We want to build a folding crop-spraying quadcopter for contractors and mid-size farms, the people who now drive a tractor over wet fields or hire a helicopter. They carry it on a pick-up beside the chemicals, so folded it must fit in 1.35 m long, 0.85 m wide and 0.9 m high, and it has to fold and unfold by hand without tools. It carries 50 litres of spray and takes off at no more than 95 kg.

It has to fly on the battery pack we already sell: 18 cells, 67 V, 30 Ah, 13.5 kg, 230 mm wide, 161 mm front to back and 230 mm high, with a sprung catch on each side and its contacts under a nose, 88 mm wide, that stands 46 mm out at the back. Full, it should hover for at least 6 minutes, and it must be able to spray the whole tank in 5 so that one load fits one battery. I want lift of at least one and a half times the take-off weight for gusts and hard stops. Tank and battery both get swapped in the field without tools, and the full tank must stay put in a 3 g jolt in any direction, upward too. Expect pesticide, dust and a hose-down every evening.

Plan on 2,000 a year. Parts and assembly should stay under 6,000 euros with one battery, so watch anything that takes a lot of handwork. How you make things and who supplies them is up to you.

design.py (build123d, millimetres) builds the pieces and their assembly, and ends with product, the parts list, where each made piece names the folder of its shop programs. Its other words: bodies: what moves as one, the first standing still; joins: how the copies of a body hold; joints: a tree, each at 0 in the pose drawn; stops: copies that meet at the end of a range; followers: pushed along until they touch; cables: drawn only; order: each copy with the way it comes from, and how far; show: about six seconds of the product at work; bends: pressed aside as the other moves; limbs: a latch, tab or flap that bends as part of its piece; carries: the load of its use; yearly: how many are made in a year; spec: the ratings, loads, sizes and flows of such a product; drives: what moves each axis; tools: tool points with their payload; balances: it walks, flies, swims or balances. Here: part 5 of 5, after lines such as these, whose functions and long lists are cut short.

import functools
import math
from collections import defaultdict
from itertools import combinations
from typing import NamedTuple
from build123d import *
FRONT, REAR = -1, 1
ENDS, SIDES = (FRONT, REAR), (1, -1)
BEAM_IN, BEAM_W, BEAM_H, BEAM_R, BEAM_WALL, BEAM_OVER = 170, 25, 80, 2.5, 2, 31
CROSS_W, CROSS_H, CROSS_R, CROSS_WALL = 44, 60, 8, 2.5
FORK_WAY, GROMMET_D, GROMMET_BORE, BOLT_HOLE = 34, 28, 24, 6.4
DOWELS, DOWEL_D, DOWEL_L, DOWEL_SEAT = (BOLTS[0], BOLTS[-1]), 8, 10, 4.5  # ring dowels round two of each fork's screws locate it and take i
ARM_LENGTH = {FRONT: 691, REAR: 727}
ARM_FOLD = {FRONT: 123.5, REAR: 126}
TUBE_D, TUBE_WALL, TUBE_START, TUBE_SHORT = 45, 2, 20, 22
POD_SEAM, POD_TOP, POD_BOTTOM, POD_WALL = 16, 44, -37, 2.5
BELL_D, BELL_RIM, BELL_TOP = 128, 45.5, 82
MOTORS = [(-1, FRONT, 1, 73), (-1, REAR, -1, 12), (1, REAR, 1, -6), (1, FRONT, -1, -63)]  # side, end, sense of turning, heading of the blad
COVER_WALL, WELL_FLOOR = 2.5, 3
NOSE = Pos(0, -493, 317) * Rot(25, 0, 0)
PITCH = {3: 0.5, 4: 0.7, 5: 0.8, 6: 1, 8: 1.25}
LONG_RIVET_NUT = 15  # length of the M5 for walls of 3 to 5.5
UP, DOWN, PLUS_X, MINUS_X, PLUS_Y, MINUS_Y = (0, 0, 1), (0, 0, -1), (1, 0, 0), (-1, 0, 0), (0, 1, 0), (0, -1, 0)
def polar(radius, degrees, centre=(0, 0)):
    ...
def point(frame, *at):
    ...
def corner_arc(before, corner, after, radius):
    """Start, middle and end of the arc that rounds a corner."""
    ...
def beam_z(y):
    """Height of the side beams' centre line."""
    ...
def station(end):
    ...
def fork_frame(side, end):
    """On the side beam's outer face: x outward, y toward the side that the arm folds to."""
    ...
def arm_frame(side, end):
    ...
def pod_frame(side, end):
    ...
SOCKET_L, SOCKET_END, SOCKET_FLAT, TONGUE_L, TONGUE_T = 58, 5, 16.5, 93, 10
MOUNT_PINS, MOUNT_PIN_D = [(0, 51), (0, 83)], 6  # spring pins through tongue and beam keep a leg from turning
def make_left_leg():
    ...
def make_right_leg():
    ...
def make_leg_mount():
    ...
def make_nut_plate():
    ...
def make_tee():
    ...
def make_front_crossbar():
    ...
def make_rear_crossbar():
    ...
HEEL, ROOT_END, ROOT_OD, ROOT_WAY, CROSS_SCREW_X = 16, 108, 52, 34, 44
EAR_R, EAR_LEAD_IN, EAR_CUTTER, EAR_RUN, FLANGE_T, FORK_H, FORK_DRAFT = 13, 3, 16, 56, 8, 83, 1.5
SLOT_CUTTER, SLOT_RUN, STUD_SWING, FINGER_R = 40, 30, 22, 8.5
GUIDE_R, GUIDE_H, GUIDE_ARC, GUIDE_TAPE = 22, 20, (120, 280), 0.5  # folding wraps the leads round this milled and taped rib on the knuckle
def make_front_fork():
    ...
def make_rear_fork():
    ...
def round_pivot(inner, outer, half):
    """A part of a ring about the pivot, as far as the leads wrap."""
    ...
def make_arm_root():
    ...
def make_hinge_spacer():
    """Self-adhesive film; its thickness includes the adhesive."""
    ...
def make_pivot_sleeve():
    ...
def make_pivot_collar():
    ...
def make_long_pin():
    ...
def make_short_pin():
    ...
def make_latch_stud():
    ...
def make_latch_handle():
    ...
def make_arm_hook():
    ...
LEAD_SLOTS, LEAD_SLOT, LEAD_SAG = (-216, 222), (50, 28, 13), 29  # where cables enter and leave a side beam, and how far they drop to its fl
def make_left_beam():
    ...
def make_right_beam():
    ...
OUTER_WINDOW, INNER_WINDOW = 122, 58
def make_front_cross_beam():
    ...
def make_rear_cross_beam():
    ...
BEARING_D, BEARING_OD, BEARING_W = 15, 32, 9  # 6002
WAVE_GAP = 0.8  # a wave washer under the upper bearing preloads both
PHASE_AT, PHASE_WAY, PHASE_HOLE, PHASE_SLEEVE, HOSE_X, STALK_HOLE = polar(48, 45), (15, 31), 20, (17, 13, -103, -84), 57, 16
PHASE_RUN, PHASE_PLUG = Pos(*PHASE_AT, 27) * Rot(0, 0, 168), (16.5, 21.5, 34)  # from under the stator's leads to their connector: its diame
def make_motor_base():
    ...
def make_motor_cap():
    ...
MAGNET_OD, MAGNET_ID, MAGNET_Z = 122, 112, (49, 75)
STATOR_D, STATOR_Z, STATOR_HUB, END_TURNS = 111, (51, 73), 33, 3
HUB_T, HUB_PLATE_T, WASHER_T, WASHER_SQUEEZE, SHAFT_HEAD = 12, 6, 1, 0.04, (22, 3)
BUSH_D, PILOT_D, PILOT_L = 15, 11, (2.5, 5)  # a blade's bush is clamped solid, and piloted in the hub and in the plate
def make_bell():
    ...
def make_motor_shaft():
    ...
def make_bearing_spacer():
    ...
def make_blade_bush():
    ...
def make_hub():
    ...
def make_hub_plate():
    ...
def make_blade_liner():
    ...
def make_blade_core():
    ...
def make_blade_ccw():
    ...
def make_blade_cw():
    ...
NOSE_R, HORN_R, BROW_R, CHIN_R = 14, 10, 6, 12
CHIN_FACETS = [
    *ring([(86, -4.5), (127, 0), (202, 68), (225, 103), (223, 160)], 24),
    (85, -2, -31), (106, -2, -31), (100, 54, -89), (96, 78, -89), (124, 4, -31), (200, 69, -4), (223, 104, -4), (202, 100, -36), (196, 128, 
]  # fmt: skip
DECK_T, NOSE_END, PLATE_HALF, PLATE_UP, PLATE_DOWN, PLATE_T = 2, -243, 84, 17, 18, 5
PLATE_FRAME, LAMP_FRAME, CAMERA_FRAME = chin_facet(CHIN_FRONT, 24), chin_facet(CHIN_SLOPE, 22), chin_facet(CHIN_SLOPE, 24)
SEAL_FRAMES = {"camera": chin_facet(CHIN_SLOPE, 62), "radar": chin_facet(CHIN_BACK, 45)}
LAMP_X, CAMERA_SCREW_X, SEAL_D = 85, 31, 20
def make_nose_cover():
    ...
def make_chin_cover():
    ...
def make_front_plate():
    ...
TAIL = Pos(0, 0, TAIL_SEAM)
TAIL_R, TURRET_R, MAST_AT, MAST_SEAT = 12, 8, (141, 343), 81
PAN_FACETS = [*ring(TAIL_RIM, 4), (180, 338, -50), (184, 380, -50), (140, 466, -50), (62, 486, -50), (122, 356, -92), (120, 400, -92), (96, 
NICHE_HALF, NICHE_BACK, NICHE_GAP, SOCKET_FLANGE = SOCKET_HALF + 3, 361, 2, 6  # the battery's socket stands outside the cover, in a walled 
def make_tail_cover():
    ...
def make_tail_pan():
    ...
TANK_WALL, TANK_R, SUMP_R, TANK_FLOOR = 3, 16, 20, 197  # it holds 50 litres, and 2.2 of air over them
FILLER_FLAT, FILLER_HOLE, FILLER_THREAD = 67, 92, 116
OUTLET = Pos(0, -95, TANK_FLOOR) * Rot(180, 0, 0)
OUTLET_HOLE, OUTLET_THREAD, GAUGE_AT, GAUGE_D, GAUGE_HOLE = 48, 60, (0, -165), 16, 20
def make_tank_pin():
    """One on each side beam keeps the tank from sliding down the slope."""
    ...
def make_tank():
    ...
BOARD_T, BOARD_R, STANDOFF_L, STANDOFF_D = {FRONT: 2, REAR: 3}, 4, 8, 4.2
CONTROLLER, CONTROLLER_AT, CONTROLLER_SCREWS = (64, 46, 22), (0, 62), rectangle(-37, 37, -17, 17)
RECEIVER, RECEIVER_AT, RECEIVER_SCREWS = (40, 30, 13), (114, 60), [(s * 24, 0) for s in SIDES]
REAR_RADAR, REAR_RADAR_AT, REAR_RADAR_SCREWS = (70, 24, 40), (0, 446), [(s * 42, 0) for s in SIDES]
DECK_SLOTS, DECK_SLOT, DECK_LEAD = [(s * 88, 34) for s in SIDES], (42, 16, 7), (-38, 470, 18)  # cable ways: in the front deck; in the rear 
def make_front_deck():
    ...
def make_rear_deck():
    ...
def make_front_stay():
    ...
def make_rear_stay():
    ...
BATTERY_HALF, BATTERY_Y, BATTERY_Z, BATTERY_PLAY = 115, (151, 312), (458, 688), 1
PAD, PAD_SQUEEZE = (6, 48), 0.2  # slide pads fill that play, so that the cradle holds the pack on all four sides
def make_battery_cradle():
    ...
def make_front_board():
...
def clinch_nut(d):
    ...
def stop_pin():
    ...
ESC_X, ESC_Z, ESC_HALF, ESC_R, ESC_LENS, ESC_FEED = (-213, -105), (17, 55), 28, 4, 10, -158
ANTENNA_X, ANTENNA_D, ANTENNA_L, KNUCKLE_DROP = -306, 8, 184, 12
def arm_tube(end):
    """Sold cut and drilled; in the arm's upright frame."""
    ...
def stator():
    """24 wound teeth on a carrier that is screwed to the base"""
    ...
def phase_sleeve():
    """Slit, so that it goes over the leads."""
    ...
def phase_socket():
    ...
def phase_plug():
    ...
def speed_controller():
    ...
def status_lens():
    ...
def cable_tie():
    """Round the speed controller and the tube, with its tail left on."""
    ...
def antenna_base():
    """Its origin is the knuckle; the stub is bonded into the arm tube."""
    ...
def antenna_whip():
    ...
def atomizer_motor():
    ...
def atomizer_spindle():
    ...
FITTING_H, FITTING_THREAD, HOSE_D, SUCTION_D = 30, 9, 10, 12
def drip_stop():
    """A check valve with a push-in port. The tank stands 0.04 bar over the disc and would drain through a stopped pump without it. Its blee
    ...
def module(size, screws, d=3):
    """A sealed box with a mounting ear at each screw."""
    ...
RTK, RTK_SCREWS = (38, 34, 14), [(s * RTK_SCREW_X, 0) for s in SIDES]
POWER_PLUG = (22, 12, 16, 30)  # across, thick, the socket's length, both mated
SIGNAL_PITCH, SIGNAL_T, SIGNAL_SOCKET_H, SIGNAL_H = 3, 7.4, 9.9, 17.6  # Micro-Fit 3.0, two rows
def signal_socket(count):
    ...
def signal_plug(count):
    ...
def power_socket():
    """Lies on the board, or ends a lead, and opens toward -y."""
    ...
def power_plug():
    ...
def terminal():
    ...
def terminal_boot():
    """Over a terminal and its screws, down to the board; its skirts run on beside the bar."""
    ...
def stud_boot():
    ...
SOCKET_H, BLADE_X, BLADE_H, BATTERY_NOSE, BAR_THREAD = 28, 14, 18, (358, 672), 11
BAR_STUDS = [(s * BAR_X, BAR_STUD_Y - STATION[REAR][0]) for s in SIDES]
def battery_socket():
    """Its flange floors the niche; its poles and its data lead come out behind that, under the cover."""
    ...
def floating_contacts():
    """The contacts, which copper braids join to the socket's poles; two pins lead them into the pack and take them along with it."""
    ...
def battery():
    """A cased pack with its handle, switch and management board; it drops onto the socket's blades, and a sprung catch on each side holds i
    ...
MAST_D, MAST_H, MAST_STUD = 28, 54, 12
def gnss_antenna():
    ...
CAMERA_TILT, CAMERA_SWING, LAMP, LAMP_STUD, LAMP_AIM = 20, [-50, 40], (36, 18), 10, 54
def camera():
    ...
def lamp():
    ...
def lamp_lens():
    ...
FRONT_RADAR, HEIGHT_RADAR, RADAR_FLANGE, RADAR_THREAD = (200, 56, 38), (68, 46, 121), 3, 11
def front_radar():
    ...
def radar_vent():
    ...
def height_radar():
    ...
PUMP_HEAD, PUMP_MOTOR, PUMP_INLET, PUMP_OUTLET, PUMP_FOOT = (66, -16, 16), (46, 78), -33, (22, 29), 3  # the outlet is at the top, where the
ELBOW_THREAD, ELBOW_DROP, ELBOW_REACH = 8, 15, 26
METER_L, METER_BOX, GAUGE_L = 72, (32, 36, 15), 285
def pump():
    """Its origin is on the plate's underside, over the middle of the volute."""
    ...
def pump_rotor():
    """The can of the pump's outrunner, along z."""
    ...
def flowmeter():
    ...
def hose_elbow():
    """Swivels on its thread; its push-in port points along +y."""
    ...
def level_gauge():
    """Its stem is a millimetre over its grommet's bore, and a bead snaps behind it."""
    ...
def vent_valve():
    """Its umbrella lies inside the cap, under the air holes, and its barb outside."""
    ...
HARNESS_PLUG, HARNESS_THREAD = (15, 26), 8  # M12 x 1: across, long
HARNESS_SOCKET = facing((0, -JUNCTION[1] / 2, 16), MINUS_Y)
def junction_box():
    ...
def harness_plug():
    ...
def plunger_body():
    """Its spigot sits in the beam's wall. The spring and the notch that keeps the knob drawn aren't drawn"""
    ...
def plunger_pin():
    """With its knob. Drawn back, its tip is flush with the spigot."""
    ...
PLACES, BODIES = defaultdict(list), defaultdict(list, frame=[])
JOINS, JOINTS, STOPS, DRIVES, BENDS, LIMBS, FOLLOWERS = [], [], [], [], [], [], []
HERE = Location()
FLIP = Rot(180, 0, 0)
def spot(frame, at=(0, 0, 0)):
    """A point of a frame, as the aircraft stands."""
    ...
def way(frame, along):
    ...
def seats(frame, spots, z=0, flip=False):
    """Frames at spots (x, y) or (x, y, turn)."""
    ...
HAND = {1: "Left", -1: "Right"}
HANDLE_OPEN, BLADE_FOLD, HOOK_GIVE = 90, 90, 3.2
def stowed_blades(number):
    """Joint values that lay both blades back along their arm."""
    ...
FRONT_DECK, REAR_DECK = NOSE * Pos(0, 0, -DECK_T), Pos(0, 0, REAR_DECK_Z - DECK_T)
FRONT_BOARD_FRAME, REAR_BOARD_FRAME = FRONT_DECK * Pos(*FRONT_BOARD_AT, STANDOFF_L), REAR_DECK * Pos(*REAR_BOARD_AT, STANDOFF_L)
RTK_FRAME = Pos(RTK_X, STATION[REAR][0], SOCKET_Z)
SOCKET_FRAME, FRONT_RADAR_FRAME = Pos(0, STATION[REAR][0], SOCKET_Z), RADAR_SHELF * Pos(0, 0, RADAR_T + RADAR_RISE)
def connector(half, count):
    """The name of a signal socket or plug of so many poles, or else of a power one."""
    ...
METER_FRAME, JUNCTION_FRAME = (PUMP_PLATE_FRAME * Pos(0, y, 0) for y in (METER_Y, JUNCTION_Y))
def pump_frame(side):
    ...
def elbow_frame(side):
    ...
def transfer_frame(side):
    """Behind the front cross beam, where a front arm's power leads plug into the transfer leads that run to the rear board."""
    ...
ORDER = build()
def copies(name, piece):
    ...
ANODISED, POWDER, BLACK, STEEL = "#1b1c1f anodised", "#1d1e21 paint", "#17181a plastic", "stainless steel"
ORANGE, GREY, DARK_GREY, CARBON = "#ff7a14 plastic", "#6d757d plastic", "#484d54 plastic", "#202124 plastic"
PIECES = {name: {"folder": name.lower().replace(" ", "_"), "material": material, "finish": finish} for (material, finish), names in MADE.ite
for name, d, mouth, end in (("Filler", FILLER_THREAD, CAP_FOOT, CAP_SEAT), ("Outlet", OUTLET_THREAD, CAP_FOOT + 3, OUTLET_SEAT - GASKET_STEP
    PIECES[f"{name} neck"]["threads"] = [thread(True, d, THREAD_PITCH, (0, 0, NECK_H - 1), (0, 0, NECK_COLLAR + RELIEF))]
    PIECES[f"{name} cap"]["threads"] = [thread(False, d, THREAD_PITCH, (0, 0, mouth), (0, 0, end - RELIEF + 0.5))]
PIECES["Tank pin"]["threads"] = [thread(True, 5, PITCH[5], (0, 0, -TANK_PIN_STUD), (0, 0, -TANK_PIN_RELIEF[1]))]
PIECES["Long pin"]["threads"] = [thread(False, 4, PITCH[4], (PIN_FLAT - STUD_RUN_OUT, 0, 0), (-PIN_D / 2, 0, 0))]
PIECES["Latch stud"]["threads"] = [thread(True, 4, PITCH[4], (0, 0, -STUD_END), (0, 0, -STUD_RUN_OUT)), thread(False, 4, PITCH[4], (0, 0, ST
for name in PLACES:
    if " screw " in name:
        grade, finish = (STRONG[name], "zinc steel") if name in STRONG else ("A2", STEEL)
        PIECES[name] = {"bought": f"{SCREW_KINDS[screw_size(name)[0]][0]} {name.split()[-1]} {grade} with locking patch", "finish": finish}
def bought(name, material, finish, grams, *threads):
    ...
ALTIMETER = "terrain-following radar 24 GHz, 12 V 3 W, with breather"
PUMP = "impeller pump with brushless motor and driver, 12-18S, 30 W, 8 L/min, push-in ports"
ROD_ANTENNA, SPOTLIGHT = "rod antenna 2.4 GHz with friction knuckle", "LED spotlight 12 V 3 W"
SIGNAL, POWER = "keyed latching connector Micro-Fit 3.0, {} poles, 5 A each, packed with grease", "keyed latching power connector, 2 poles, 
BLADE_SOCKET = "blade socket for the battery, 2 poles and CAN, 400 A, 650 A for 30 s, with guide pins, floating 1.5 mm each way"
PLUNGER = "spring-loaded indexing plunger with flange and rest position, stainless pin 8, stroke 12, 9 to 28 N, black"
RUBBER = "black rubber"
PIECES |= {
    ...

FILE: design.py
    "GNSS antenna": bought("helical GNSS antenna, active", "ASA", BLACK, 30, thread(True, 12, 1.75, (0, 0, 0), (0, 0, -MAST_STUD))),
    "Rear radar": bought("obstacle radar 24 GHz, 12 V 3 W", "PC", BLACK, 90),
    "Front radar": bought("scanning obstacle radar 24 GHz, 12 V 8 W", "PC", BLACK, 420, *(thread(False, 4, PITCH[4], (x, y, 0), (x, y, RADAR_THREAD)) for x, y in RADAR_SCREWS)),
    "Height radar": bought(ALTIMETER, "PC", BLACK, 189),
    "Radar vent": bought(ALTIMETER, "stainless steel 304", STEEL, 1),
    "Camera": bought("pilot's camera, 12 V 2 W", "aluminium", ANODISED, 28),
    "Lamp": bought(SPOTLIGHT, "aluminium", ANODISED, 16, thread(True, 8, PITCH[8], (0, 0, 0), (0, 0, -LAMP_STUD))),
    "Lamp lens": bought(SPOTLIGHT, "PC", "clear", 2),
    **{connector(half, count): bought(SIGNAL.format(count), "PA6 and brass", finish, 0.5 + count / 4) for count in sorted(set(POLES.values())) for half, finish in (("socket", BLACK), ("plug", GREY))},
    "Power socket": bought(POWER, "PA6 and brass", "yellow plastic", 9),
    "Power plug": bought(POWER, "PA6 and brass", "yellow plastic", 11),
    "Battery terminal": bought("board terminal with two M6, 55 pins, 650 A", "brass", "tin", 44, *(thread(False, 6, PITCH[6], (*at, TERMINAL[2]), (*at, 2)) for at in POST_SCREWS)),
    "Floating contacts": bought(BLADE_SOCKET, "PA6 and copper", BLACK, 90),
    "Cradle pad": {**bought("self-adhesive slide pad 6 x 48 x 1.2, PTFE on rubber", "rubber EPDM", RUBBER, 0.5), "flexible": True},
    "Battery socket": bought(BLADE_SOCKET, "PA6 and copper", BLACK, 150, *(thread(False, 8, PITCH[8], (x, y, SOCKET_FLANGE), (x, y, SOCKET_FLANGE - BAR_THREAD)) for x, y in BAR_STUDS)),
    "Battery": bought("lithium battery 18S 30 Ah 67 V with switch, fuse, protection, thermistors and CAN", "cased pouch cells", "#26282c plastic", 13500),
    "Pump": bought(PUMP, "PP and aluminium", BLACK, 260),
    "Pump rotor": bought(PUMP, "aluminium", ANODISED, 60),
    "Flowmeter": bought("electromagnetic flowmeter, two channels, 24-80 V, push-in ports", "PP", BLACK, 120),
    "Junction box": bought("sealed junction box with an M12 socket and four cables out, 100 V 4 A", "PA6 and brass", BLACK, 34, thread(False, 12, 1, HARNESS_SOCKET.position, point(HARNESS_SOCKET, 0, 0, -HARNESS_THREAD - 1))),
    "Harness plug": bought("sealed keyed circular plug M12 x 1, 4 poles, 4 A", "PA6 and brass", BLACK, 12, thread(True, 12, 1, (0, 0, 0), (0, 0, -HARNESS_THREAD))),
    "Plunger body": bought(PLUNGER, "zinc", POWDER, 45),
    "Plunger pin": bought(PLUNGER, "hardened stainless steel", BLACK, 20),
    "Gauze": bought("conical filter gauze, 50 mesh, stainless", "stainless steel mesh", STEEL, 3),
    "Level gauge": bought("level gauge, 24-80 V, 16 mm stem", "PP", BLACK, 45),
    "Hose elbow": bought("swivel elbow M12 x 1.5 with O-ring, 12 mm push-in", "acetal (POM)", BLACK, 11, thread(True, *PORT_THREAD, (0, 0, 0), (0, 0, -ELBOW_THREAD))),
    "Vent valve": bought("umbrella vent valve 21 mm for a 6 mm hole, opens at 5 mbar", "silicone", RUBBER, 2),
    "Filler gasket": bought("flat gasket 118 x 104 x 2.4", "rubber FKM", RUBBER, 11),
    "Outlet gasket": bought("flat gasket 56 x 50 x 2.4", "rubber FKM", RUBBER, 3),
}

# ---------------------------------------------------------------- cables and hoses
# The hoses are listed among the cables: clear PU 10 x 7.5 from the pumps on, black rubber 12 x 9 to them

CABLES, CABLE_BEND = [], 3.3
CLEAR_HOSE = "clear"
CORE_D, CORE_PITCH, PHASE_D = 6.3, 6.4, 5.5  # 8 AWG: in silicone to the speed controllers, in PTFE to the stators
LANES = {"power": (CORE_PITCH + CORE_D, 0, 6.5), "signal": (4, -8, -1), "atomizer": (5, 7.5, -1.5), "hose": (HOSE_D, 0, -6.5), "aerial": (2.5, -7, -6.5)}  # width, and place in an arm: toward its folding side, and up
ARM_LANES = {FRONT: ["power", "signal"], REAR: list(LANES)}
COIL_X, COIL_PITCH, COIL_TURNS, COIL_R, COIL_LEAD = 58, 106, 4, 13.5, 2


def on(frame, *spots, body="frame"):
    return [(body, point(frame, *at)) for at in spots]


def cable(d, *stretches, finish=RUBBER):
    """A cable along straight runs whose corners are rounded."""
    bodies, corners = zip(*(corner for stretch in stretches for corner in stretch))
    runs = [way(HERE, (b - a).normalized()) for a, b in zip(corners, corners[1:])]
    through = [[bodies[0], spot(HERE, corners[0]), runs[0]]]
    for k in range(1, len(corners) - 1):
        start, _, end = corner_arc(*corners[k - 1 : k + 2], CABLE_BEND * d)
        through += [[bodies[k], spot(HERE, start), runs[k - 1]], [bodies[k], spot(HERE, end), runs[k]]]
    CABLES.append({"d": d, "finish": finish, "through": [*through, [bodies[-1], spot(HERE, corners[-1]), runs[-1]]]})


def alongside(stretch, left, up=0):
    """A stretch that runs so far beside and above another."""
    bodies, corners = zip(*stretch)
    across = [Vector(UP).cross(b - a).normalized() for a, b in zip(corners, corners[1:])]
    mitres = [(a + b) / (1 + a.dot(b)) for a, b in zip(across[:1] + across, across + across[-1:])]
    return [(body, at + mitre * left + Vector(0, 0, up)) for body, at, mitre in zip(bodies, corners, mitres)]


def power_pair(*stretches):
    """A red and a black core, side by side."""
    for s, finish in zip(SIDES, ("red rubber", RUBBER)):
        cable(CORE_D, alongside([corner for stretch in stretches for corner in stretch], s * CORE_PITCH / 2), finish=finish)


def through_hinge(number, lane, start):
    """From the pod, along the arm tube and through the fork. It winds in the tube, and so gives the 80 mm that folding draws out."""
    side, end, *_ = MOTORS[number - 1]
    _, y, z = LANES[lane]
    arm, hand, first = f"arm {number}", -side * end, ARM_LENGTH[end] + start[-1][0] - 25
    ends = {0: -COIL_LEAD, 6 * COIL_TURNS: COIL_LEAD}
    coil = [(COIL_X + k * COIL_PITCH / 6 + ends.get(k, 0), *polar(COIL_R, math.degrees(math.atan2(z, y)) + 60 * k)) for k in range(6 * COIL_TURNS, -1, -1)]
    in_tube = [(x, across, hand * up) for x, across, up in (*coil, (HEEL, y, z)) if x < first]
    return on(pod_frame(side, end), *start, body=arm) + on(arm_frame(side, end), *in_tube, body=arm) + on(fork_frame(side, end), (FLANGE_T + 5, y, hand * z), (-12, y, hand * z))


def into_plug(board_top, at, rise):
    return on(board_top, (*at, SIGNAL_H + rise), (*at, SIGNAL_H))


def front_plug(name, rise=15):
    return into_plug(FRONT_BOARD_FRAME * Pos(0, 0, BOARD_T[FRONT]), FRONT_SOCKETS[name], rise)


def rear_plug(name, rise=18):
    return into_plug(REAR_BOARD_FRAME * Pos(0, 0, BOARD_T[REAR]), REAR_SOCKETS[name], rise)


def power_plug_mouth(side, end):
    socket = seats(REAR_BOARD_FRAME, [MOTOR_SOCKETS[side, end]], BOARD_T[REAR] + POWER_PLUG[1] / 2)[0]
    return socket, POWER_PLUG[2] / 2 - POWER_PLUG[3]


def along_beam(side, up):
    """In at a side beam's front slot, along its floor under the tank's eye, and out at its rear slot."""
    (first, last), middle = LEAD_SLOTS, BEAM_IN + BEAM_W / 2
    floor = [(middle, y, LEAD_SAG) for y in (first + 100, last - 100)]
    return on(HERE, *((side * x, y, beam_z(y) + up - sag) for x, y, sag in ((138, first - 52, 0), (middle, first + 16, 0), *floor, (middle, last - 16, 0), (143, last + 40, 0))))


def wire_arm(number):
    side, end, *_ = MOTORS[number - 1]
    hand, beam, pod, arm, fold = HAND[side].lower(), station(end), pod_frame(side, end), f"arm {number}", -side * end
    _, start, long = PHASE_PLUG
    from_esc = on(pod, (ESC_X[1], *PHASE_WAY), (-63, *PHASE_WAY), body=arm) + on(pod * PHASE_RUN, (start + long + 15, 0, 0), (start + long, 0, 0), body=arm)
    for y, z in ((-2.8, -2), (2.8, -2), (0, 2.8)):  # the three phases, on both sides of their connector
        cable(PHASE_D, alongside(from_esc, y, z))
        cable(PHASE_D, on(pod * PHASE_RUN, (start, y, z), (z, y, z), (z, y, STATOR_Z[0] - END_TURNS - PHASE_RUN.position.Z), body=arm))
    power = through_hinge(number, "power", [(ESC_FEED + 14, fold * 2, TUBE_D / 2 - 2.5), (ESC_FEED - 20, 0, LANES["power"][2])])
    signal = through_hinge(number, "signal", [(ESC_FEED + 4, -fold * 8, TUBE_D / 2 - 1), (ESC_FEED - 20, -fold * 8, LANES["signal"][2])])
    socket, mouth = power_plug_mouth(side, end)
    if end == FRONT:
        passing = [(60, 0, 9), (-70, 3, 8)] if side > 0 else [(-160, 1, 5), (-135, 1, -15), (-60, 0, -15)]
        transfer = transfer_frame(-side) * Pos(0, 0, POWER_PLUG[1] / 2)
        power_pair(power, on(beam, *passing, (-side * 122, 0, -5)), on(transfer, (0, mouth, 0)))
        power_pair(on(transfer, (0, POWER_PLUG[2] / 2, 0), (0, 24, 0)), along_beam(-side, -6), on(station(REAR), (-side * 142, -32, -7)), on(socket, (0, mouth, 0)))
        cable(4, signal, on(beam, (side * 122, -8, -2), (side * 110, -38, 0)), front_plug(f"{hand} motor", 21))
        return
    power_pair(power, on(beam, (side * 148, 0, 17), (side * 112, 0, 17), (side * 58, 0, -3)), on(socket, (0, mouth, 0)))
    cable(4, signal, on(beam, (side * 165, 7, 0), (side * 140, 5.5, 14), (side * 90, 8, 6), (side * 62, 8, 6), (side * 60, 45, 8)), rear_plug(f"{hand} motor"))
    lead = through_hinge(number, "atomizer", [(0, 0, HOUSING_Z[0] + 52), (0, 0, -1.5), (-60, fold * 7.5, -1.5), (ESC_FEED - 20, fold * 7.5, -1.5)])
    cable(5, lead, on(beam, (side * 126, 13, 7), (side * 127, 61, 10)), rear_plug(f"{hand} atomizer", 21))
    hose = through_hinge(number, "hose", [(FEED_X, 0, FEED_TOP + FITTING_H), (FEED_X, 0, FEED_TOP + 50), (HOSE_X, 0, -70), (HOSE_X, 0, -6.5), (0, -fold * 9, -6.5), (-60, 0, -6.5), (ESC_FEED - 20, 0, -6.5)])
    down = on(HERE, (side * 133, 262, 560), (side * 133, 150, 500), (side * 128, 146, 440), (side * 60, 148, 380), (side * METER_PORT[0], 148, 250), (side * METER_PORT[0], 114, PUMP_PLATE_Z - METER_PORT[1]))
    cable(HOSE_D, hose, on(beam, (side * 157, -4, -8), (side * 128, -26, 9)), down, on(METER_FRAME, (side * METER_PORT[0], METER_L / 2, -METER_PORT[1])), finish=CLEAR_HOSE)
    aerial = through_hinge(number, "aerial", [(ANTENNA_X, 0, 3 - TUBE_D / 2), (ANTENNA_X, 0, -7), (ANTENNA_X - 41, fold * 6, -6.5)])
    to_left = [(128, 9, 4)] if side > 0 else [(-130, 9, 6), (-122, 6, 17), (100, 9, 14), (124, 9, 4)]
    forward = on(station(FRONT), (side * 134, 49, 4), *to_left, (125 + 3 * side, -40, -3))
    x = RECEIVER_AT[0] - 12 + 2 * side
    cable(2.5, aerial, on(beam, (side * 163, 13, -7), (side * 154, -8, 1), (side * 139, -34, 6)), along_beam(side, 9.5)[::-1], forward, on(FRONT_DECK, (x, 33, 20), (x, 33, -7), (x, RECEIVER_AT[1] - RECEIVER[1] / 2, -7)))


def wire_body():
    data = on(SOCKET_FRAME, (40, BAR_STUDS[0][1] + 9, SOCKET_FLANGE / 2), (40, 89, SOCKET_FLANGE / 2))
    cable(3, data, rear_plug("battery"))
    trunk = on(station(FRONT), (-130, -57, 5), (-122, 50, 6))
    cable(6, front_plug("trunk", 22)[::-1], trunk, along_beam(-1, 4), on(station(REAR), (-151, -38, 9), (-117, 24, 6)), rear_plug("trunk", 27))
    for side in SIDES:
        socket = on(RTK_FRAME, (8 * side, 34, 9), (8 * side, RTK[1] / 2, 9))
        cable(2.5, on(TAIL, (side * MAST_AT[0], MAST_AT[1], MAST_SEAT - MAST_STUD), (side * MAST_AT[0], MAST_AT[1], 36), (side * 118, 374, 28), *[(40, 376, 30)] * (side < 0)), socket)
    cable(3, on(RTK_FRAME, (0, RTK[1] / 2, 4), (0, 50, 4)), rear_plug("RTK"))
    cable(3, on(REAR_DECK, (-28, REAR_RADAR_AT[1] + REAR_RADAR[1] / 2, -20), (*DECK_LEAD[:2], -20), (*DECK_LEAD[:2], 38)), rear_plug("radar"))
    cable(4, on(FRONT_DECK, (-CONTROLLER[0] / 2, CONTROLLER_AT[1], -14), (-72, CONTROLLER_AT[1], -14), (-102, 34, -14), (-102, 34, 38)), front_plug("controller", 19))
    cable(3, on(FRONT_DECK, (96, RECEIVER_AT[1] - RECEIVER[1] / 2, -7), (96, 33, -7), (96, 33, 36)), front_plug("receiver"))
    for side in SIDES:
        cable(3, on(NOSE * LAMP_FRAME, (side * LAMP_X, 0, -LAMP_STUD), (side * LAMP_X, 0, -LAMP_STUD - 14)), on(FRONT_DECK, (side * 84, 34, -18), (side * 84, 44, 34)), front_plug(f"{HAND[side].lower()} lamp"))
    camera_seal, radar_seal = (NOSE * at for at in SEAL_FRAMES.values())
    back = NOSE * CAMERA_FRAME * Pos(0, 0, CAMERA_PIVOT) * Rot(CAMERA_TILT, 0, 0)
    cable(3, on(back, (0, -CAMERA[1] / 2, 6.5), body="camera"), on(camera_seal, (0, 0, 14), (0, 0, -22)), on(FRONT_DECK, (-74, 37, -36), (-74, 34, 34)), front_plug("camera", 12))
    radar = on(FRONT_RADAR_FRAME, (0, 4, FRONT_RADAR[2]), (0, 4, FRONT_RADAR[2] + 20))
    cable(3, radar, on(radar_seal, (0, 0, 18), (0, 0, -18)), on(FRONT_DECK, (74, 37, -44), (74, 34, 38)), front_plug("radar", 15))
    cable(3, on(RADAR_SHELF, (0, HEIGHT_RADAR[1] / 2, -16), (0, 40, -16)), on(FRONT_RADAR_FRAME, (0, 40, 4), (0, FRONT_RADAR[1] / 2, 4)))


def wire_tank():
    junction, meter, face = JUNCTION_FRAME * Pos(0, 0, -20), METER_FRAME * Pos(0, 0, -20), JUNCTION[1] / 2
    for side in SIDES:
        pump_at, inlet = pump_frame(side), PUMP_INLET - CABLE_BEND * SUCTION_D - 1
        cable(SUCTION_D, on(elbow_frame(side), (0, ELBOW_REACH, ELBOW_DROP), (-side * 9, ELBOW_REACH + 102, ELBOW_DROP)), on(pump_at, (0, inlet, -PUMP_DROP), (0, PUMP_INLET, -PUMP_DROP)))
        outlet, z = on(pump_at, *((0, y, PUMP_OUTLET[1] - PUMP_DROP) for y in (PUMP_OUTLET[0], 88))), -METER_PORT[1]
        cable(HOSE_D, outlet, on(METER_FRAME, (side * METER_PORT[0], -58, z), (side * METER_PORT[0], -METER_L / 2, z)), finish=CLEAR_HOSE)
        cable(4, on(pump_at, (-side * 15, 60, -17), (-side * 62, 100, -14)), on(meter, (side * 8, -40, 0)), on(junction, (side * 8, -face, 0)))
    cable(3, on(HERE, (*GAUGE_AT, TANK_FLOOR - 16), (*GAUGE_AT, TANK_FLOOR - 30), (46, -125, TANK_FLOOR - 28), (40, -70, TANK_FLOOR - 28)), on(meter, (0, -50, 0)), on(junction, (0, -face, 0)))
    cable(3, on(METER_FRAME, (0, METER_BOX[1] / 2, -9)), on(JUNCTION_FRAME, (0, -face, -9)))
    plug = JUNCTION_FRAME * FLIP * HARNESS_SOCKET
    rising = on(plug, (0, 0, HARNESS_PLUG[1]), (0, 0, HARNESS_PLUG[1] + 34)) + on(HERE, (0, 147, 250), (44, 147, 390), (121, 145, 456), (126, 150, 512), (128, 262, 574))
    cable(6, rising, on(station(REAR), (150, -38, 9), (117, 24, 6)), rear_plug("tank", 27))


for number in range(1, len(MOTORS) + 1):
    wire_arm(number)
wire_body()
wire_tank()


if __name__ == "__main__":
    assembly = Compound(children=[
        *copies("Left beam", make_left_beam()),  # Left beam
        *copies("Right beam", make_right_beam()),  # Right beam
        *copies("Front cross beam", make_front_cross_beam()),  # Front cross beam
        *copies("Rear cross beam", make_rear_cross_beam()),  # Rear cross beam
        *copies("Left leg", make_left_leg()),  # Left leg
        *copies("Right leg", make_right_leg()),  # Right leg
        *copies("Front crossbar", make_front_crossbar()),  # Front crossbar
        *copies("Rear crossbar", make_rear_crossbar()),  # Rear crossbar
        *copies("Leg mount", make_leg_mount()),  # Leg mount
        *copies("Front fork", make_front_fork()),  # Front fork
        *copies("Rear fork", make_rear_fork()),  # Rear fork
        *copies("Arm root", make_arm_root()),  # Arm root
        *copies("Latch handle", make_latch_handle()),  # Latch handle
        *copies("Hub", make_hub()),  # Hub
        *copies("Hub plate", make_hub_plate()),  # Hub plate
        *copies("Stalk", make_stalk()),  # Stalk
        *copies("Feed pipe", make_feed_pipe()),  # Feed pipe
        *copies("Jet", make_jet()),  # Jet
        *copies("Nut plate", make_nut_plate()),  # Nut plate
        *copies("Bearing spacer", make_bearing_spacer()),  # Bearing spacer
        *copies("Front deck", make_front_deck()),  # Front deck
        *copies("Rear deck", make_rear_deck()),  # Rear deck
        *copies("Battery cradle", make_battery_cradle()),  # Battery cradle
        *copies("Radar bracket", make_radar_bracket()),  # Radar bracket
        *copies("Pump plate", make_pump_plate()),  # Pump plate
        *copies("Motor base", make_motor_base()),  # Motor base
        *copies("Motor cap", make_motor_cap()),  # Motor cap
        *copies("Bell", make_bell()),  # Bell
        *copies("Motor shaft", make_motor_shaft()),  # Motor shaft
        *copies("Pivot sleeve", make_pivot_sleeve()),  # Pivot sleeve
        *copies("Long pin", make_long_pin()),  # Long pin
        *copies("Short pin", make_short_pin()),  # Short pin
        *copies("Latch stud", make_latch_stud()),  # Latch stud
        *copies("Blade bush", make_blade_bush()),  # Blade bush
        *copies("Blade liner", make_blade_liner()),  # Blade liner
        *copies("Tank pin", make_tank_pin()),  # Tank pin
        *copies("Hinge spacer", make_hinge_spacer()),  # Hinge spacer
        *copies("Tee", make_tee()),  # Tee
        *copies("Arm hook", make_arm_hook()),  # Arm hook
        *copies("Stalk cone", make_stalk_cone()),  # Stalk cone
        *copies("Atomizer housing", make_atomizer_housing()),  # Atomizer housing
        *copies("Camera bracket", make_camera_bracket()),  # Camera bracket
        *copies("Disc", make_disc()),  # Disc
        *copies("Blade CCW", make_blade_ccw()),  # Blade CCW
        *copies("Blade CW", make_blade_cw()),  # Blade CW
        *copies("Blade core", make_blade_core()),  # Blade core
        *copies("Nose cover", make_nose_cover()),  # Nose cover
        *copies("Tail cover", make_tail_cover()),  # Tail cover
        *copies("Chin cover", make_chin_cover()),  # Chin cover
        *copies("Front plate", make_front_plate()),  # Front plate

        *copies("Tail pan", make_tail_pan()),  # Tail pan
        *copies("Tank", make_tank()),  # Tank
        *copies("Filler neck", make_filler_neck()),  # Filler neck
        *copies("Outlet neck", make_outlet_neck()),  # Outlet neck
        *copies("Tank boss", make_tank_boss()),  # Tank boss
        *copies("Tank eye", make_tank_eye()),  # Tank eye
        *copies("Filler cap", make_filler_cap()),  # Filler cap
        *copies("Outlet cap", make_outlet_cap()),  # Outlet cap
        *copies("Strainer", make_strainer()),  # Strainer
        *copies("Front board", make_front_board()),  # Front board
        *copies("Rear board", make_rear_board()),  # Rear board
        *copies("Pivot collar", make_pivot_collar()),  # Pivot collar
        *copies("Front stay", make_front_stay()),  # Front stay
        *copies("Rear stay", make_rear_stay()),  # Rear stay
        *copies("Bus bar", make_bus_bar()),  # Bus bar
        *copies("Insert M3x3", bush(4, 3, -3, 0)),  # Insert M3x3
        *copies("Insert M4x6", bush(5, 4, -6, 0)),  # Insert M4x6
        *copies("Insert M5x6", bush(6, 5, -6, 0)),  # Insert M5x6
        *copies("Clinch nut M3", clinch_nut(3)),  # Clinch nut M3
        *copies("Clinch nut M4", clinch_nut(4)),  # Clinch nut M4
        *copies("Standoff", bush(STANDOFF_D, 3, 0, STANDOFF_L)),  # Standoff
        *copies("Washer M6", bush(12, 6.4, 0, LARGE_WASHER_T)),  # Washer M6
        *copies("Washer M3", bush(7, 3.2, 0, 0.5)),  # Washer M3
        *copies("Nut M4", nut(4, 7, 3.2)),  # Nut M4
        *copies("Nut M3", nut(3, 5.5, 2.4)),  # Nut M3
        *copies("Lock nut M4", nut(4, 7, 3.2, 1.8)),  # Lock nut M4
        *copies("Thin nut M8", nut(8, 13, 4)),  # Thin nut M8
        *copies("Thin nut M12", nut(12, 18, 6)),  # Thin nut M12
        *copies("Bearing outer ring", bush(BEARING_OD, INNER_RING_D + 0.1, 0, BEARING_W)),  # Bearing outer ring
        *copies("Bearing inner ring", bush(INNER_RING_D, BEARING_D, 0, BEARING_W)),  # Bearing inner ring
        *copies("Large washer", bush(18, 6.4, 0, LARGE_WASHER_T)),  # Large washer
        *copies("Blade washer", bush(36, BUSH_D + 0.2, -WASHER_SQUEEZE / 2, WASHER_T + WASHER_SQUEEZE / 2)),  # Blade washer
        *copies("Washer M8", bush(16, 8.4, 0, LARGE_WASHER_T)),  # Washer M8
        *copies("Wave washer", bush(31.5, 26.5, -0.1, WAVE_GAP + 0.1)),  # Wave washer
        *copies("Disc springs", spring_nest()),  # Disc springs
        *copies("Cable bush", cable_bush()),  # Cable bush
        *copies("Guide tape", round_pivot(GUIDE_R, GUIDE_R + GUIDE_TAPE, GUIDE_H / 2)),  # Guide tape
        *copies("Ring dowel", bush(DOWEL_D - 0.01, 6.2, 0, DOWEL_L)),  # Ring dowel
        *copies("Latch clip", latch_clip()),  # Latch clip
        *copies("Radar spacer", bush(10, 4.3, 0, RADAR_RISE)),  # Radar spacer
        *copies("Pillar", pillar()),  # Pillar
        *copies("Stop pin", stop_pin()),  # Stop pin
        *copies("Spring pin", bush(MOUNT_PIN_D + 0.04, MOUNT_PIN_D - 2.4, 0, TONGUE_T + BEAM_W)),  # Spring pin
        *copies("Rivet nut M4", rivet_nut(4)),  # Rivet nut M4
        *copies("Rivet nut M5", rivet_nut(5)),  # Rivet nut M5
        *copies("Long rivet nut M5", rivet_nut(5, LONG_RIVET_NUT)),  # Long rivet nut M5
        *copies("Grommet", grommet(GROMMET_D, GROMMET_BORE, CROSS_WALL)),  # Grommet
        *copies("Front arm seal", arm_seal(ARM_LANES[FRONT])),  # Front arm seal
        *copies("Rear arm seal", arm_seal(ARM_LANES[REAR])),  # Rear arm seal
        *copies("Left nose seal", window_seal(FRONT, OUTER_WINDOW)),  # Left nose seal
        *copies("Right nose seal", window_seal(FRONT, -OUTER_WINDOW)),  # Right nose seal
        *copies("Outer tail seal", window_seal(REAR, OUTER_WINDOW)),  # Outer tail seal
        *copies("Inner tail seal", window_seal(REAR, INNER_WINDOW)),  # Inner tail seal
        *copies("Front beam tape", beam_tape(FRONT)),  # Front beam tape
        *copies("Rear beam tape", beam_tape(REAR)),  # Rear beam tape
        *copies("Terminal boot", terminal_boot()),  # Terminal boot
        *copies("Stud boot", stud_boot()),  # Stud boot
        *copies("Chin seal", split_seal(SEAL_D, COVER_WALL, [(3, 0, 0)], push_in=True)),  # Chin seal
        *copies("Nose tape", seam_tape(CHIN_FACETS, CHIN_R, NOSE_TAPE, [1], NOSE_RIB_TAPE)),  # Nose tape
        *copies("Tail tape", seam_tape(PAN_FACETS, TAIL_R, TAIL_TAPE, SIDES, TAIL_RIB_TAPE)),  # Tail tape
        *copies("Brow tape", brow_tape()),  # Brow tape
        *copies("Niche tape", niche_seal()),  # Niche tape
        *copies("Gauge grommet", grommet(GAUGE_HOLE, GAUGE_D - 1, TANK_WALL, push_in=True)),  # Gauge grommet
        *copies("Phase grommet", grommet(PHASE_HOLE, PHASE_HOLE - 3, POD_WALL, push_in=True)),  # Phase grommet
        *copies("Stalk grommet", split_seal(STALK_HOLE, POD_WALL, [(5, 0, 0)], push_in=True)),  # Stalk grommet
        *copies("Deck grommet", split_seal(DECK_LEAD[2], DECK_T, [(3, 0, 0)], push_in=True)),  # Deck grommet
        *copies("Phase sleeve", phase_sleeve()),  # Phase sleeve
        *copies("Phase socket", phase_socket()),  # Phase socket
        *copies("Phase plug", phase_plug()),  # Phase plug
        *copies("Beam edging", edging(*LEAD_SLOT, BEAM_WALL)),  # Beam edging
        *copies("Deck edging", edging(*DECK_SLOT, DECK_T)),  # Deck edging
        *copies("Cable tie", cable_tie()),  # Cable tie
        *copies("Front arm tube", arm_tube(FRONT)),  # Front arm tube
        *copies("Rear arm tube", arm_tube(REAR)),  # Rear arm tube
        *copies("Stator", stator()),  # Stator
        *copies("Magnet ring", bush(MAGNET_OD, MAGNET_ID, *MAGNET_Z)),  # Magnet ring
        *copies("Speed controller", speed_controller()),  # Speed controller
        *copies("Front lens", status_lens()),  # Front lens
        *copies("Rear lens", status_lens()),  # Rear lens
        *copies("Antenna base", antenna_base()),  # Antenna base
        *copies("Antenna whip", antenna_whip()),  # Antenna whip
        *copies("Atomizer motor", atomizer_motor()),  # Atomizer motor
        *copies("Atomizer spindle", atomizer_spindle()),  # Atomizer spindle
        *copies("Drip stop", drip_stop()),  # Drip stop
        *copies("Flight controller", module(CONTROLLER, CONTROLLER_SCREWS)),  # Flight controller
        *copies("Receiver", module(RECEIVER, RECEIVER_SCREWS)),  # Receiver
        *copies("RTK receiver", module(RTK, RTK_SCREWS, 4)),  # RTK receiver
        *copies("GNSS antenna", gnss_antenna()),  # GNSS antenna
        *copies("Rear radar", module(REAR_RADAR, REAR_RADAR_SCREWS)),  # Rear radar
        *copies("Front radar", front_radar()),  # Front radar
        *copies("Height radar", height_radar()),  # Height radar
        *copies("Radar vent", radar_vent()),  # Radar vent
        *copies("Camera", camera()),  # Camera
        *copies("Lamp", lamp()),  # Lamp
        *copies("Lamp lens", lamp_lens()),  # Lamp lens
        *copies("Signal socket 2P", signal_socket(2)),  # Signal socket 2P
        *copies("Signal plug 2P", signal_plug(2)),  # Signal plug 2P
        *copies("Signal socket 4P", signal_socket(4)),  # Signal socket 4P
        *copies("Signal plug 4P", signal_plug(4)),  # Signal plug 4P
        *copies("Signal socket 6P", signal_socket(6)),  # Signal socket 6P
        *copies("Signal plug 6P", signal_plug(6)),  # Signal plug 6P
        *copies("Signal socket 8P", signal_socket(8)),  # Signal socket 8P
        *copies("Signal plug 8P", signal_plug(8)),  # Signal plug 8P
        *copies("Signal socket 12P", signal_socket(12)),  # Signal socket 12P
        *copies("Signal plug 12P", signal_plug(12)),  # Signal plug 12P
        *copies("Signal socket 14P", signal_socket(14)),  # Signal socket 14P
        *copies("Signal plug 14P", signal_plug(14)),  # Signal plug 14P
        *copies("Power socket", power_socket()),  # Power socket
        *copies("Power plug", power_plug()),  # Power plug
        *copies("Battery terminal", terminal()),  # Battery terminal
        *copies("Battery socket", battery_socket()),  # Battery socket
        *copies("Floating contacts", floating_contacts()),  # Floating contacts
        *copies("Cradle pad", slab(*PAD, 0, BATTERY_PLAY + PAD_SQUEEZE, 1)),  # Cradle pad
        *copies("Battery", battery()),  # Battery
        *copies("Pump", pump()),  # Pump
        *copies("Pump rotor", pump_rotor()),  # Pump rotor
        *copies("Flowmeter", flowmeter()),  # Flowmeter
        *copies("Junction box", junction_box()),  # Junction box
        *copies("Harness plug", harness_plug()),  # Harness plug
        *copies("Plunger body", plunger_body()),  # Plunger body
        *copies("Plunger pin", plunger_pin()),  # Plunger pin
        *copies("Gauze", gauze()),  # Gauze
        *copies("Level gauge", level_gauge()),  # Level gauge
        *copies("Hose elbow", hose_elbow()),  # Hose elbow
        *copies("Vent valve", vent_valve()),  # Vent valve
        *copies("Filler gasket", bush(GASKET_GROOVE[0], FILLER_THREAD - 12, -0.2, SEAL_T + 0.2)),  # Filler gasket
        *copies("Outlet gasket", bush(OUTLET_THREAD - 4, OUTLET_HOLE + 2, -0.2, SEAL_T + 0.2)),  # Outlet gasket
        *copies("Button screw M3x10", screw("Button screw M3x10")),  # Button screw M3x10
        *copies("Button screw M3x5", screw("Button screw M3x5")),  # Button screw M3x5
        *copies("Button screw M3x6", screw("Button screw M3x6")),  # Button screw M3x6
        *copies("Button screw M3x8", screw("Button screw M3x8")),  # Button screw M3x8
        *copies("Button screw M4x10", screw("Button screw M4x10")),  # Button screw M4x10
        *copies("Button screw M4x16", screw("Button screw M4x16")),  # Button screw M4x16
        *copies("Button screw M4x25", screw("Button screw M4x25")),  # Button screw M4x25
        *copies("Button screw M4x6", screw("Button screw M4x6")),  # Button screw M4x6
        *copies("Button screw M4x8", screw("Button screw M4x8")),  # Button screw M4x8
        *copies("Button screw M5x10", screw("Button screw M5x10")),  # Button screw M5x10
        *copies("Button screw M5x12", screw("Button screw M5x12")),  # Button screw M5x12
        *copies("Button screw M5x16", screw("Button screw M5x16")),  # Button screw M5x16
        *copies("Button screw M5x8", screw("Button screw M5x8")),  # Button screw M5x8
        *copies("Button screw M6x12", screw("Button screw M6x12")),  # Button screw M6x12
        *copies("Button screw M8x12", screw("Button screw M8x12")),  # Button screw M8x12
        *copies("Button screw M8x40", screw("Button screw M8x40")),  # Button screw M8x40
        *copies("Cap screw M3x16", screw("Cap screw M3x16")),  # Cap screw M3x16
        *copies("Cap screw M3x8", screw("Cap screw M3x8")),  # Cap screw M3x8
        *copies("Cap screw M4x10", screw("Cap screw M4x10")),  # Cap screw M4x10
        *copies("Cap screw M4x12", screw("Cap screw M4x12")),  # Cap screw M4x12
        *copies("Cap screw M4x16", screw("Cap screw M4x16")),  # Cap screw M4x16
        *copies("Cap screw M4x20", screw("Cap screw M4x20")),  # Cap screw M4x20
        *copies("Cap screw M4x30", screw("Cap screw M4x30")),  # Cap screw M4x30
        *copies("Cap screw M4x35", screw("Cap screw M4x35")),  # Cap screw M4x35
        *copies("Cap screw M4x50", screw("Cap screw M4x50")),  # Cap screw M4x50
        *copies("Cap screw M4x8", screw("Cap screw M4x8")),  # Cap screw M4x8
        *copies("Cap screw M5x20", screw("Cap screw M5x20")),  # Cap screw M5x20
        *copies("Cap screw M6x12", screw("Cap screw M6x12")),  # Cap screw M6x12
        *copies("Cap screw M6x30", screw("Cap screw M6x30")),  # Cap screw M6x30
    ])  # fmt: skip

TURNS = 1440
NUMBERS = {end: [n for n, motor in enumerate(MOTORS, 1) if motor[1] == end] for end in ENDS}
ALL = NUMBERS[FRONT] + NUMBERS[REAR]
STOWED = {joint: value + TURNS * joint.startswith("rotor") for n in ALL for joint, value in stowed_blades(n).items()}
FLOWS = [  # from the tank through the strainer to each suction hose; from each delivery hose onto its disc
    *({"of": "water", "bar": 0.05, "in": spot(OUTLET, (0, 0, -60)), "out": spot(elbow_frame(side), (0, ELBOW_REACH - 3, ELBOW_DROP)), "bore": 2} for side in SIDES),
    *({"of": "water", "bar": 1, "in": spot(pod_frame(side, REAR), (FEED_X, 0, FEED_TOP + FITTING_H - 3)), "out": spot(pod_frame(side, REAR) * JET, (0, 0, JET_L - JET_FEED - 3)), "bore": 4} for side in SIDES),
]
THRUSTS = [{"on": f"Hub-{n}", "newtons": 430, "way": way(pod_frame(side, end), UP), "at": spot(pod_frame(side, end), (0, 0, BELL_TOP))} for n, (side, end, *_) in enumerate(MOTORS, 1)]  # at full speed
product = {
    "name": "Folding crop-spraying quadcopter, 50 litres",
    "yearly": 2000,
    "pieces": PIECES,
    "bodies": dict(BODIES),
    "joins": JOINS,
    "joints": JOINTS,
    "stops": STOPS,
    "bends": BENDS,
    "limbs": LIMBS,
    "followers": FOLLOWERS,
    "drives": DRIVES,
    "tools": [{"on": "Tank-1", "at": spot(HERE, (0, -41, 430)), "payload_kg": 50}],
    "balances": True,
    # Supply     source and path                                                    feeds
    # 67 V       battery 18S 30 Ah with its own switch, precharge and fuse; 220 A    the rear board, by the blade socket (650 A for 30 s), two copper bars of 80 mm2
    #            in hover, 500 A for the seconds of full thrust, 620 A at most       and two 650 A terminals; that switch and the handset's disarm stop all drives
    # 67 V       rear board, 4 power sockets, 50 A each in hover, 150 A peak         speed controllers, by two 8 AWG cores through each arm (in front by a plugged
    #                                                                                transfer lead); three 8 AWG phase leads, plugged in the pod, to each stator;
    #                                                                                no encoders or brakes
    # 67 V       rear board, 10 A fuse each, two poles each way                      atomizer drivers, by a lead through each rear arm and stalk
    # 67 V       rear board, 3.15 A fuse, tank harness with its plug                 the junction box under the tank: pump drivers, flowmeter, level gauge
    # 67 V       rear board, 1 A fuse, a core of the trunk through the right beam    the flight controller's own 12 V converter on the front board
    # 67 V       rear board, 2 A fuse, another core of the trunk                     the other four converters
    # 12 V       front board, three of those converters, 1 A each                    receiver, camera, front radar and, through it, the height radar;
    #                                                                                by the trunk: RTK receiver, rear radar
    # 12 V       front board, the fourth, which the flight controller switches       the two lamps alone: one that floods or shorts takes no other rail down
    # Throttle   flight controller, one pulse line a motor, 1100 to 1940 us          speed controllers, by a signal lead through each arm
    # Flight CAN flight controller, through both boards, 250 kbit/s                  battery's management board, speed controllers' reports, radars, RTK, receiver
    # Spray CAN  flight controller's second, isolated port, by the trunk             atomizers, pumps, flowmeter, level gauge
    # Aerials    coaxial leads                                                       rod antennas to the receiver, masts to the RTK receiver
    "cables": CABLES,
    "order": ORDER,
    "show": [
        {"move": {**{d["joint"]: TURNS for d in DRIVES}, **{f"disc {n}": 2 * TURNS for n in NUMBERS[REAR]}}, "seconds": 3, "steady": True},
        {"move": {**STOWED, **{f"handle {n}": -HANDLE_OPEN for n in ALL}, **{f"antenna {n}": 90 for n in NUMBERS[REAR]}}, "seconds": 1},
        {"move": {f"stud {n}": -STUD_SWING for n in ALL}, "seconds": 0.3},
        *({"move": {f"arm {n}": ARM_FOLD[end] for n in NUMBERS[end]}, "seconds": 1.1} for end in ENDS),
    ],
    "carries": [{"on": ["Tank-1"], "newtons": 490}],
    "spec": {"grams": 45000, "volts": 67, "flows": FLOWS, "loads": THRUSTS},
}
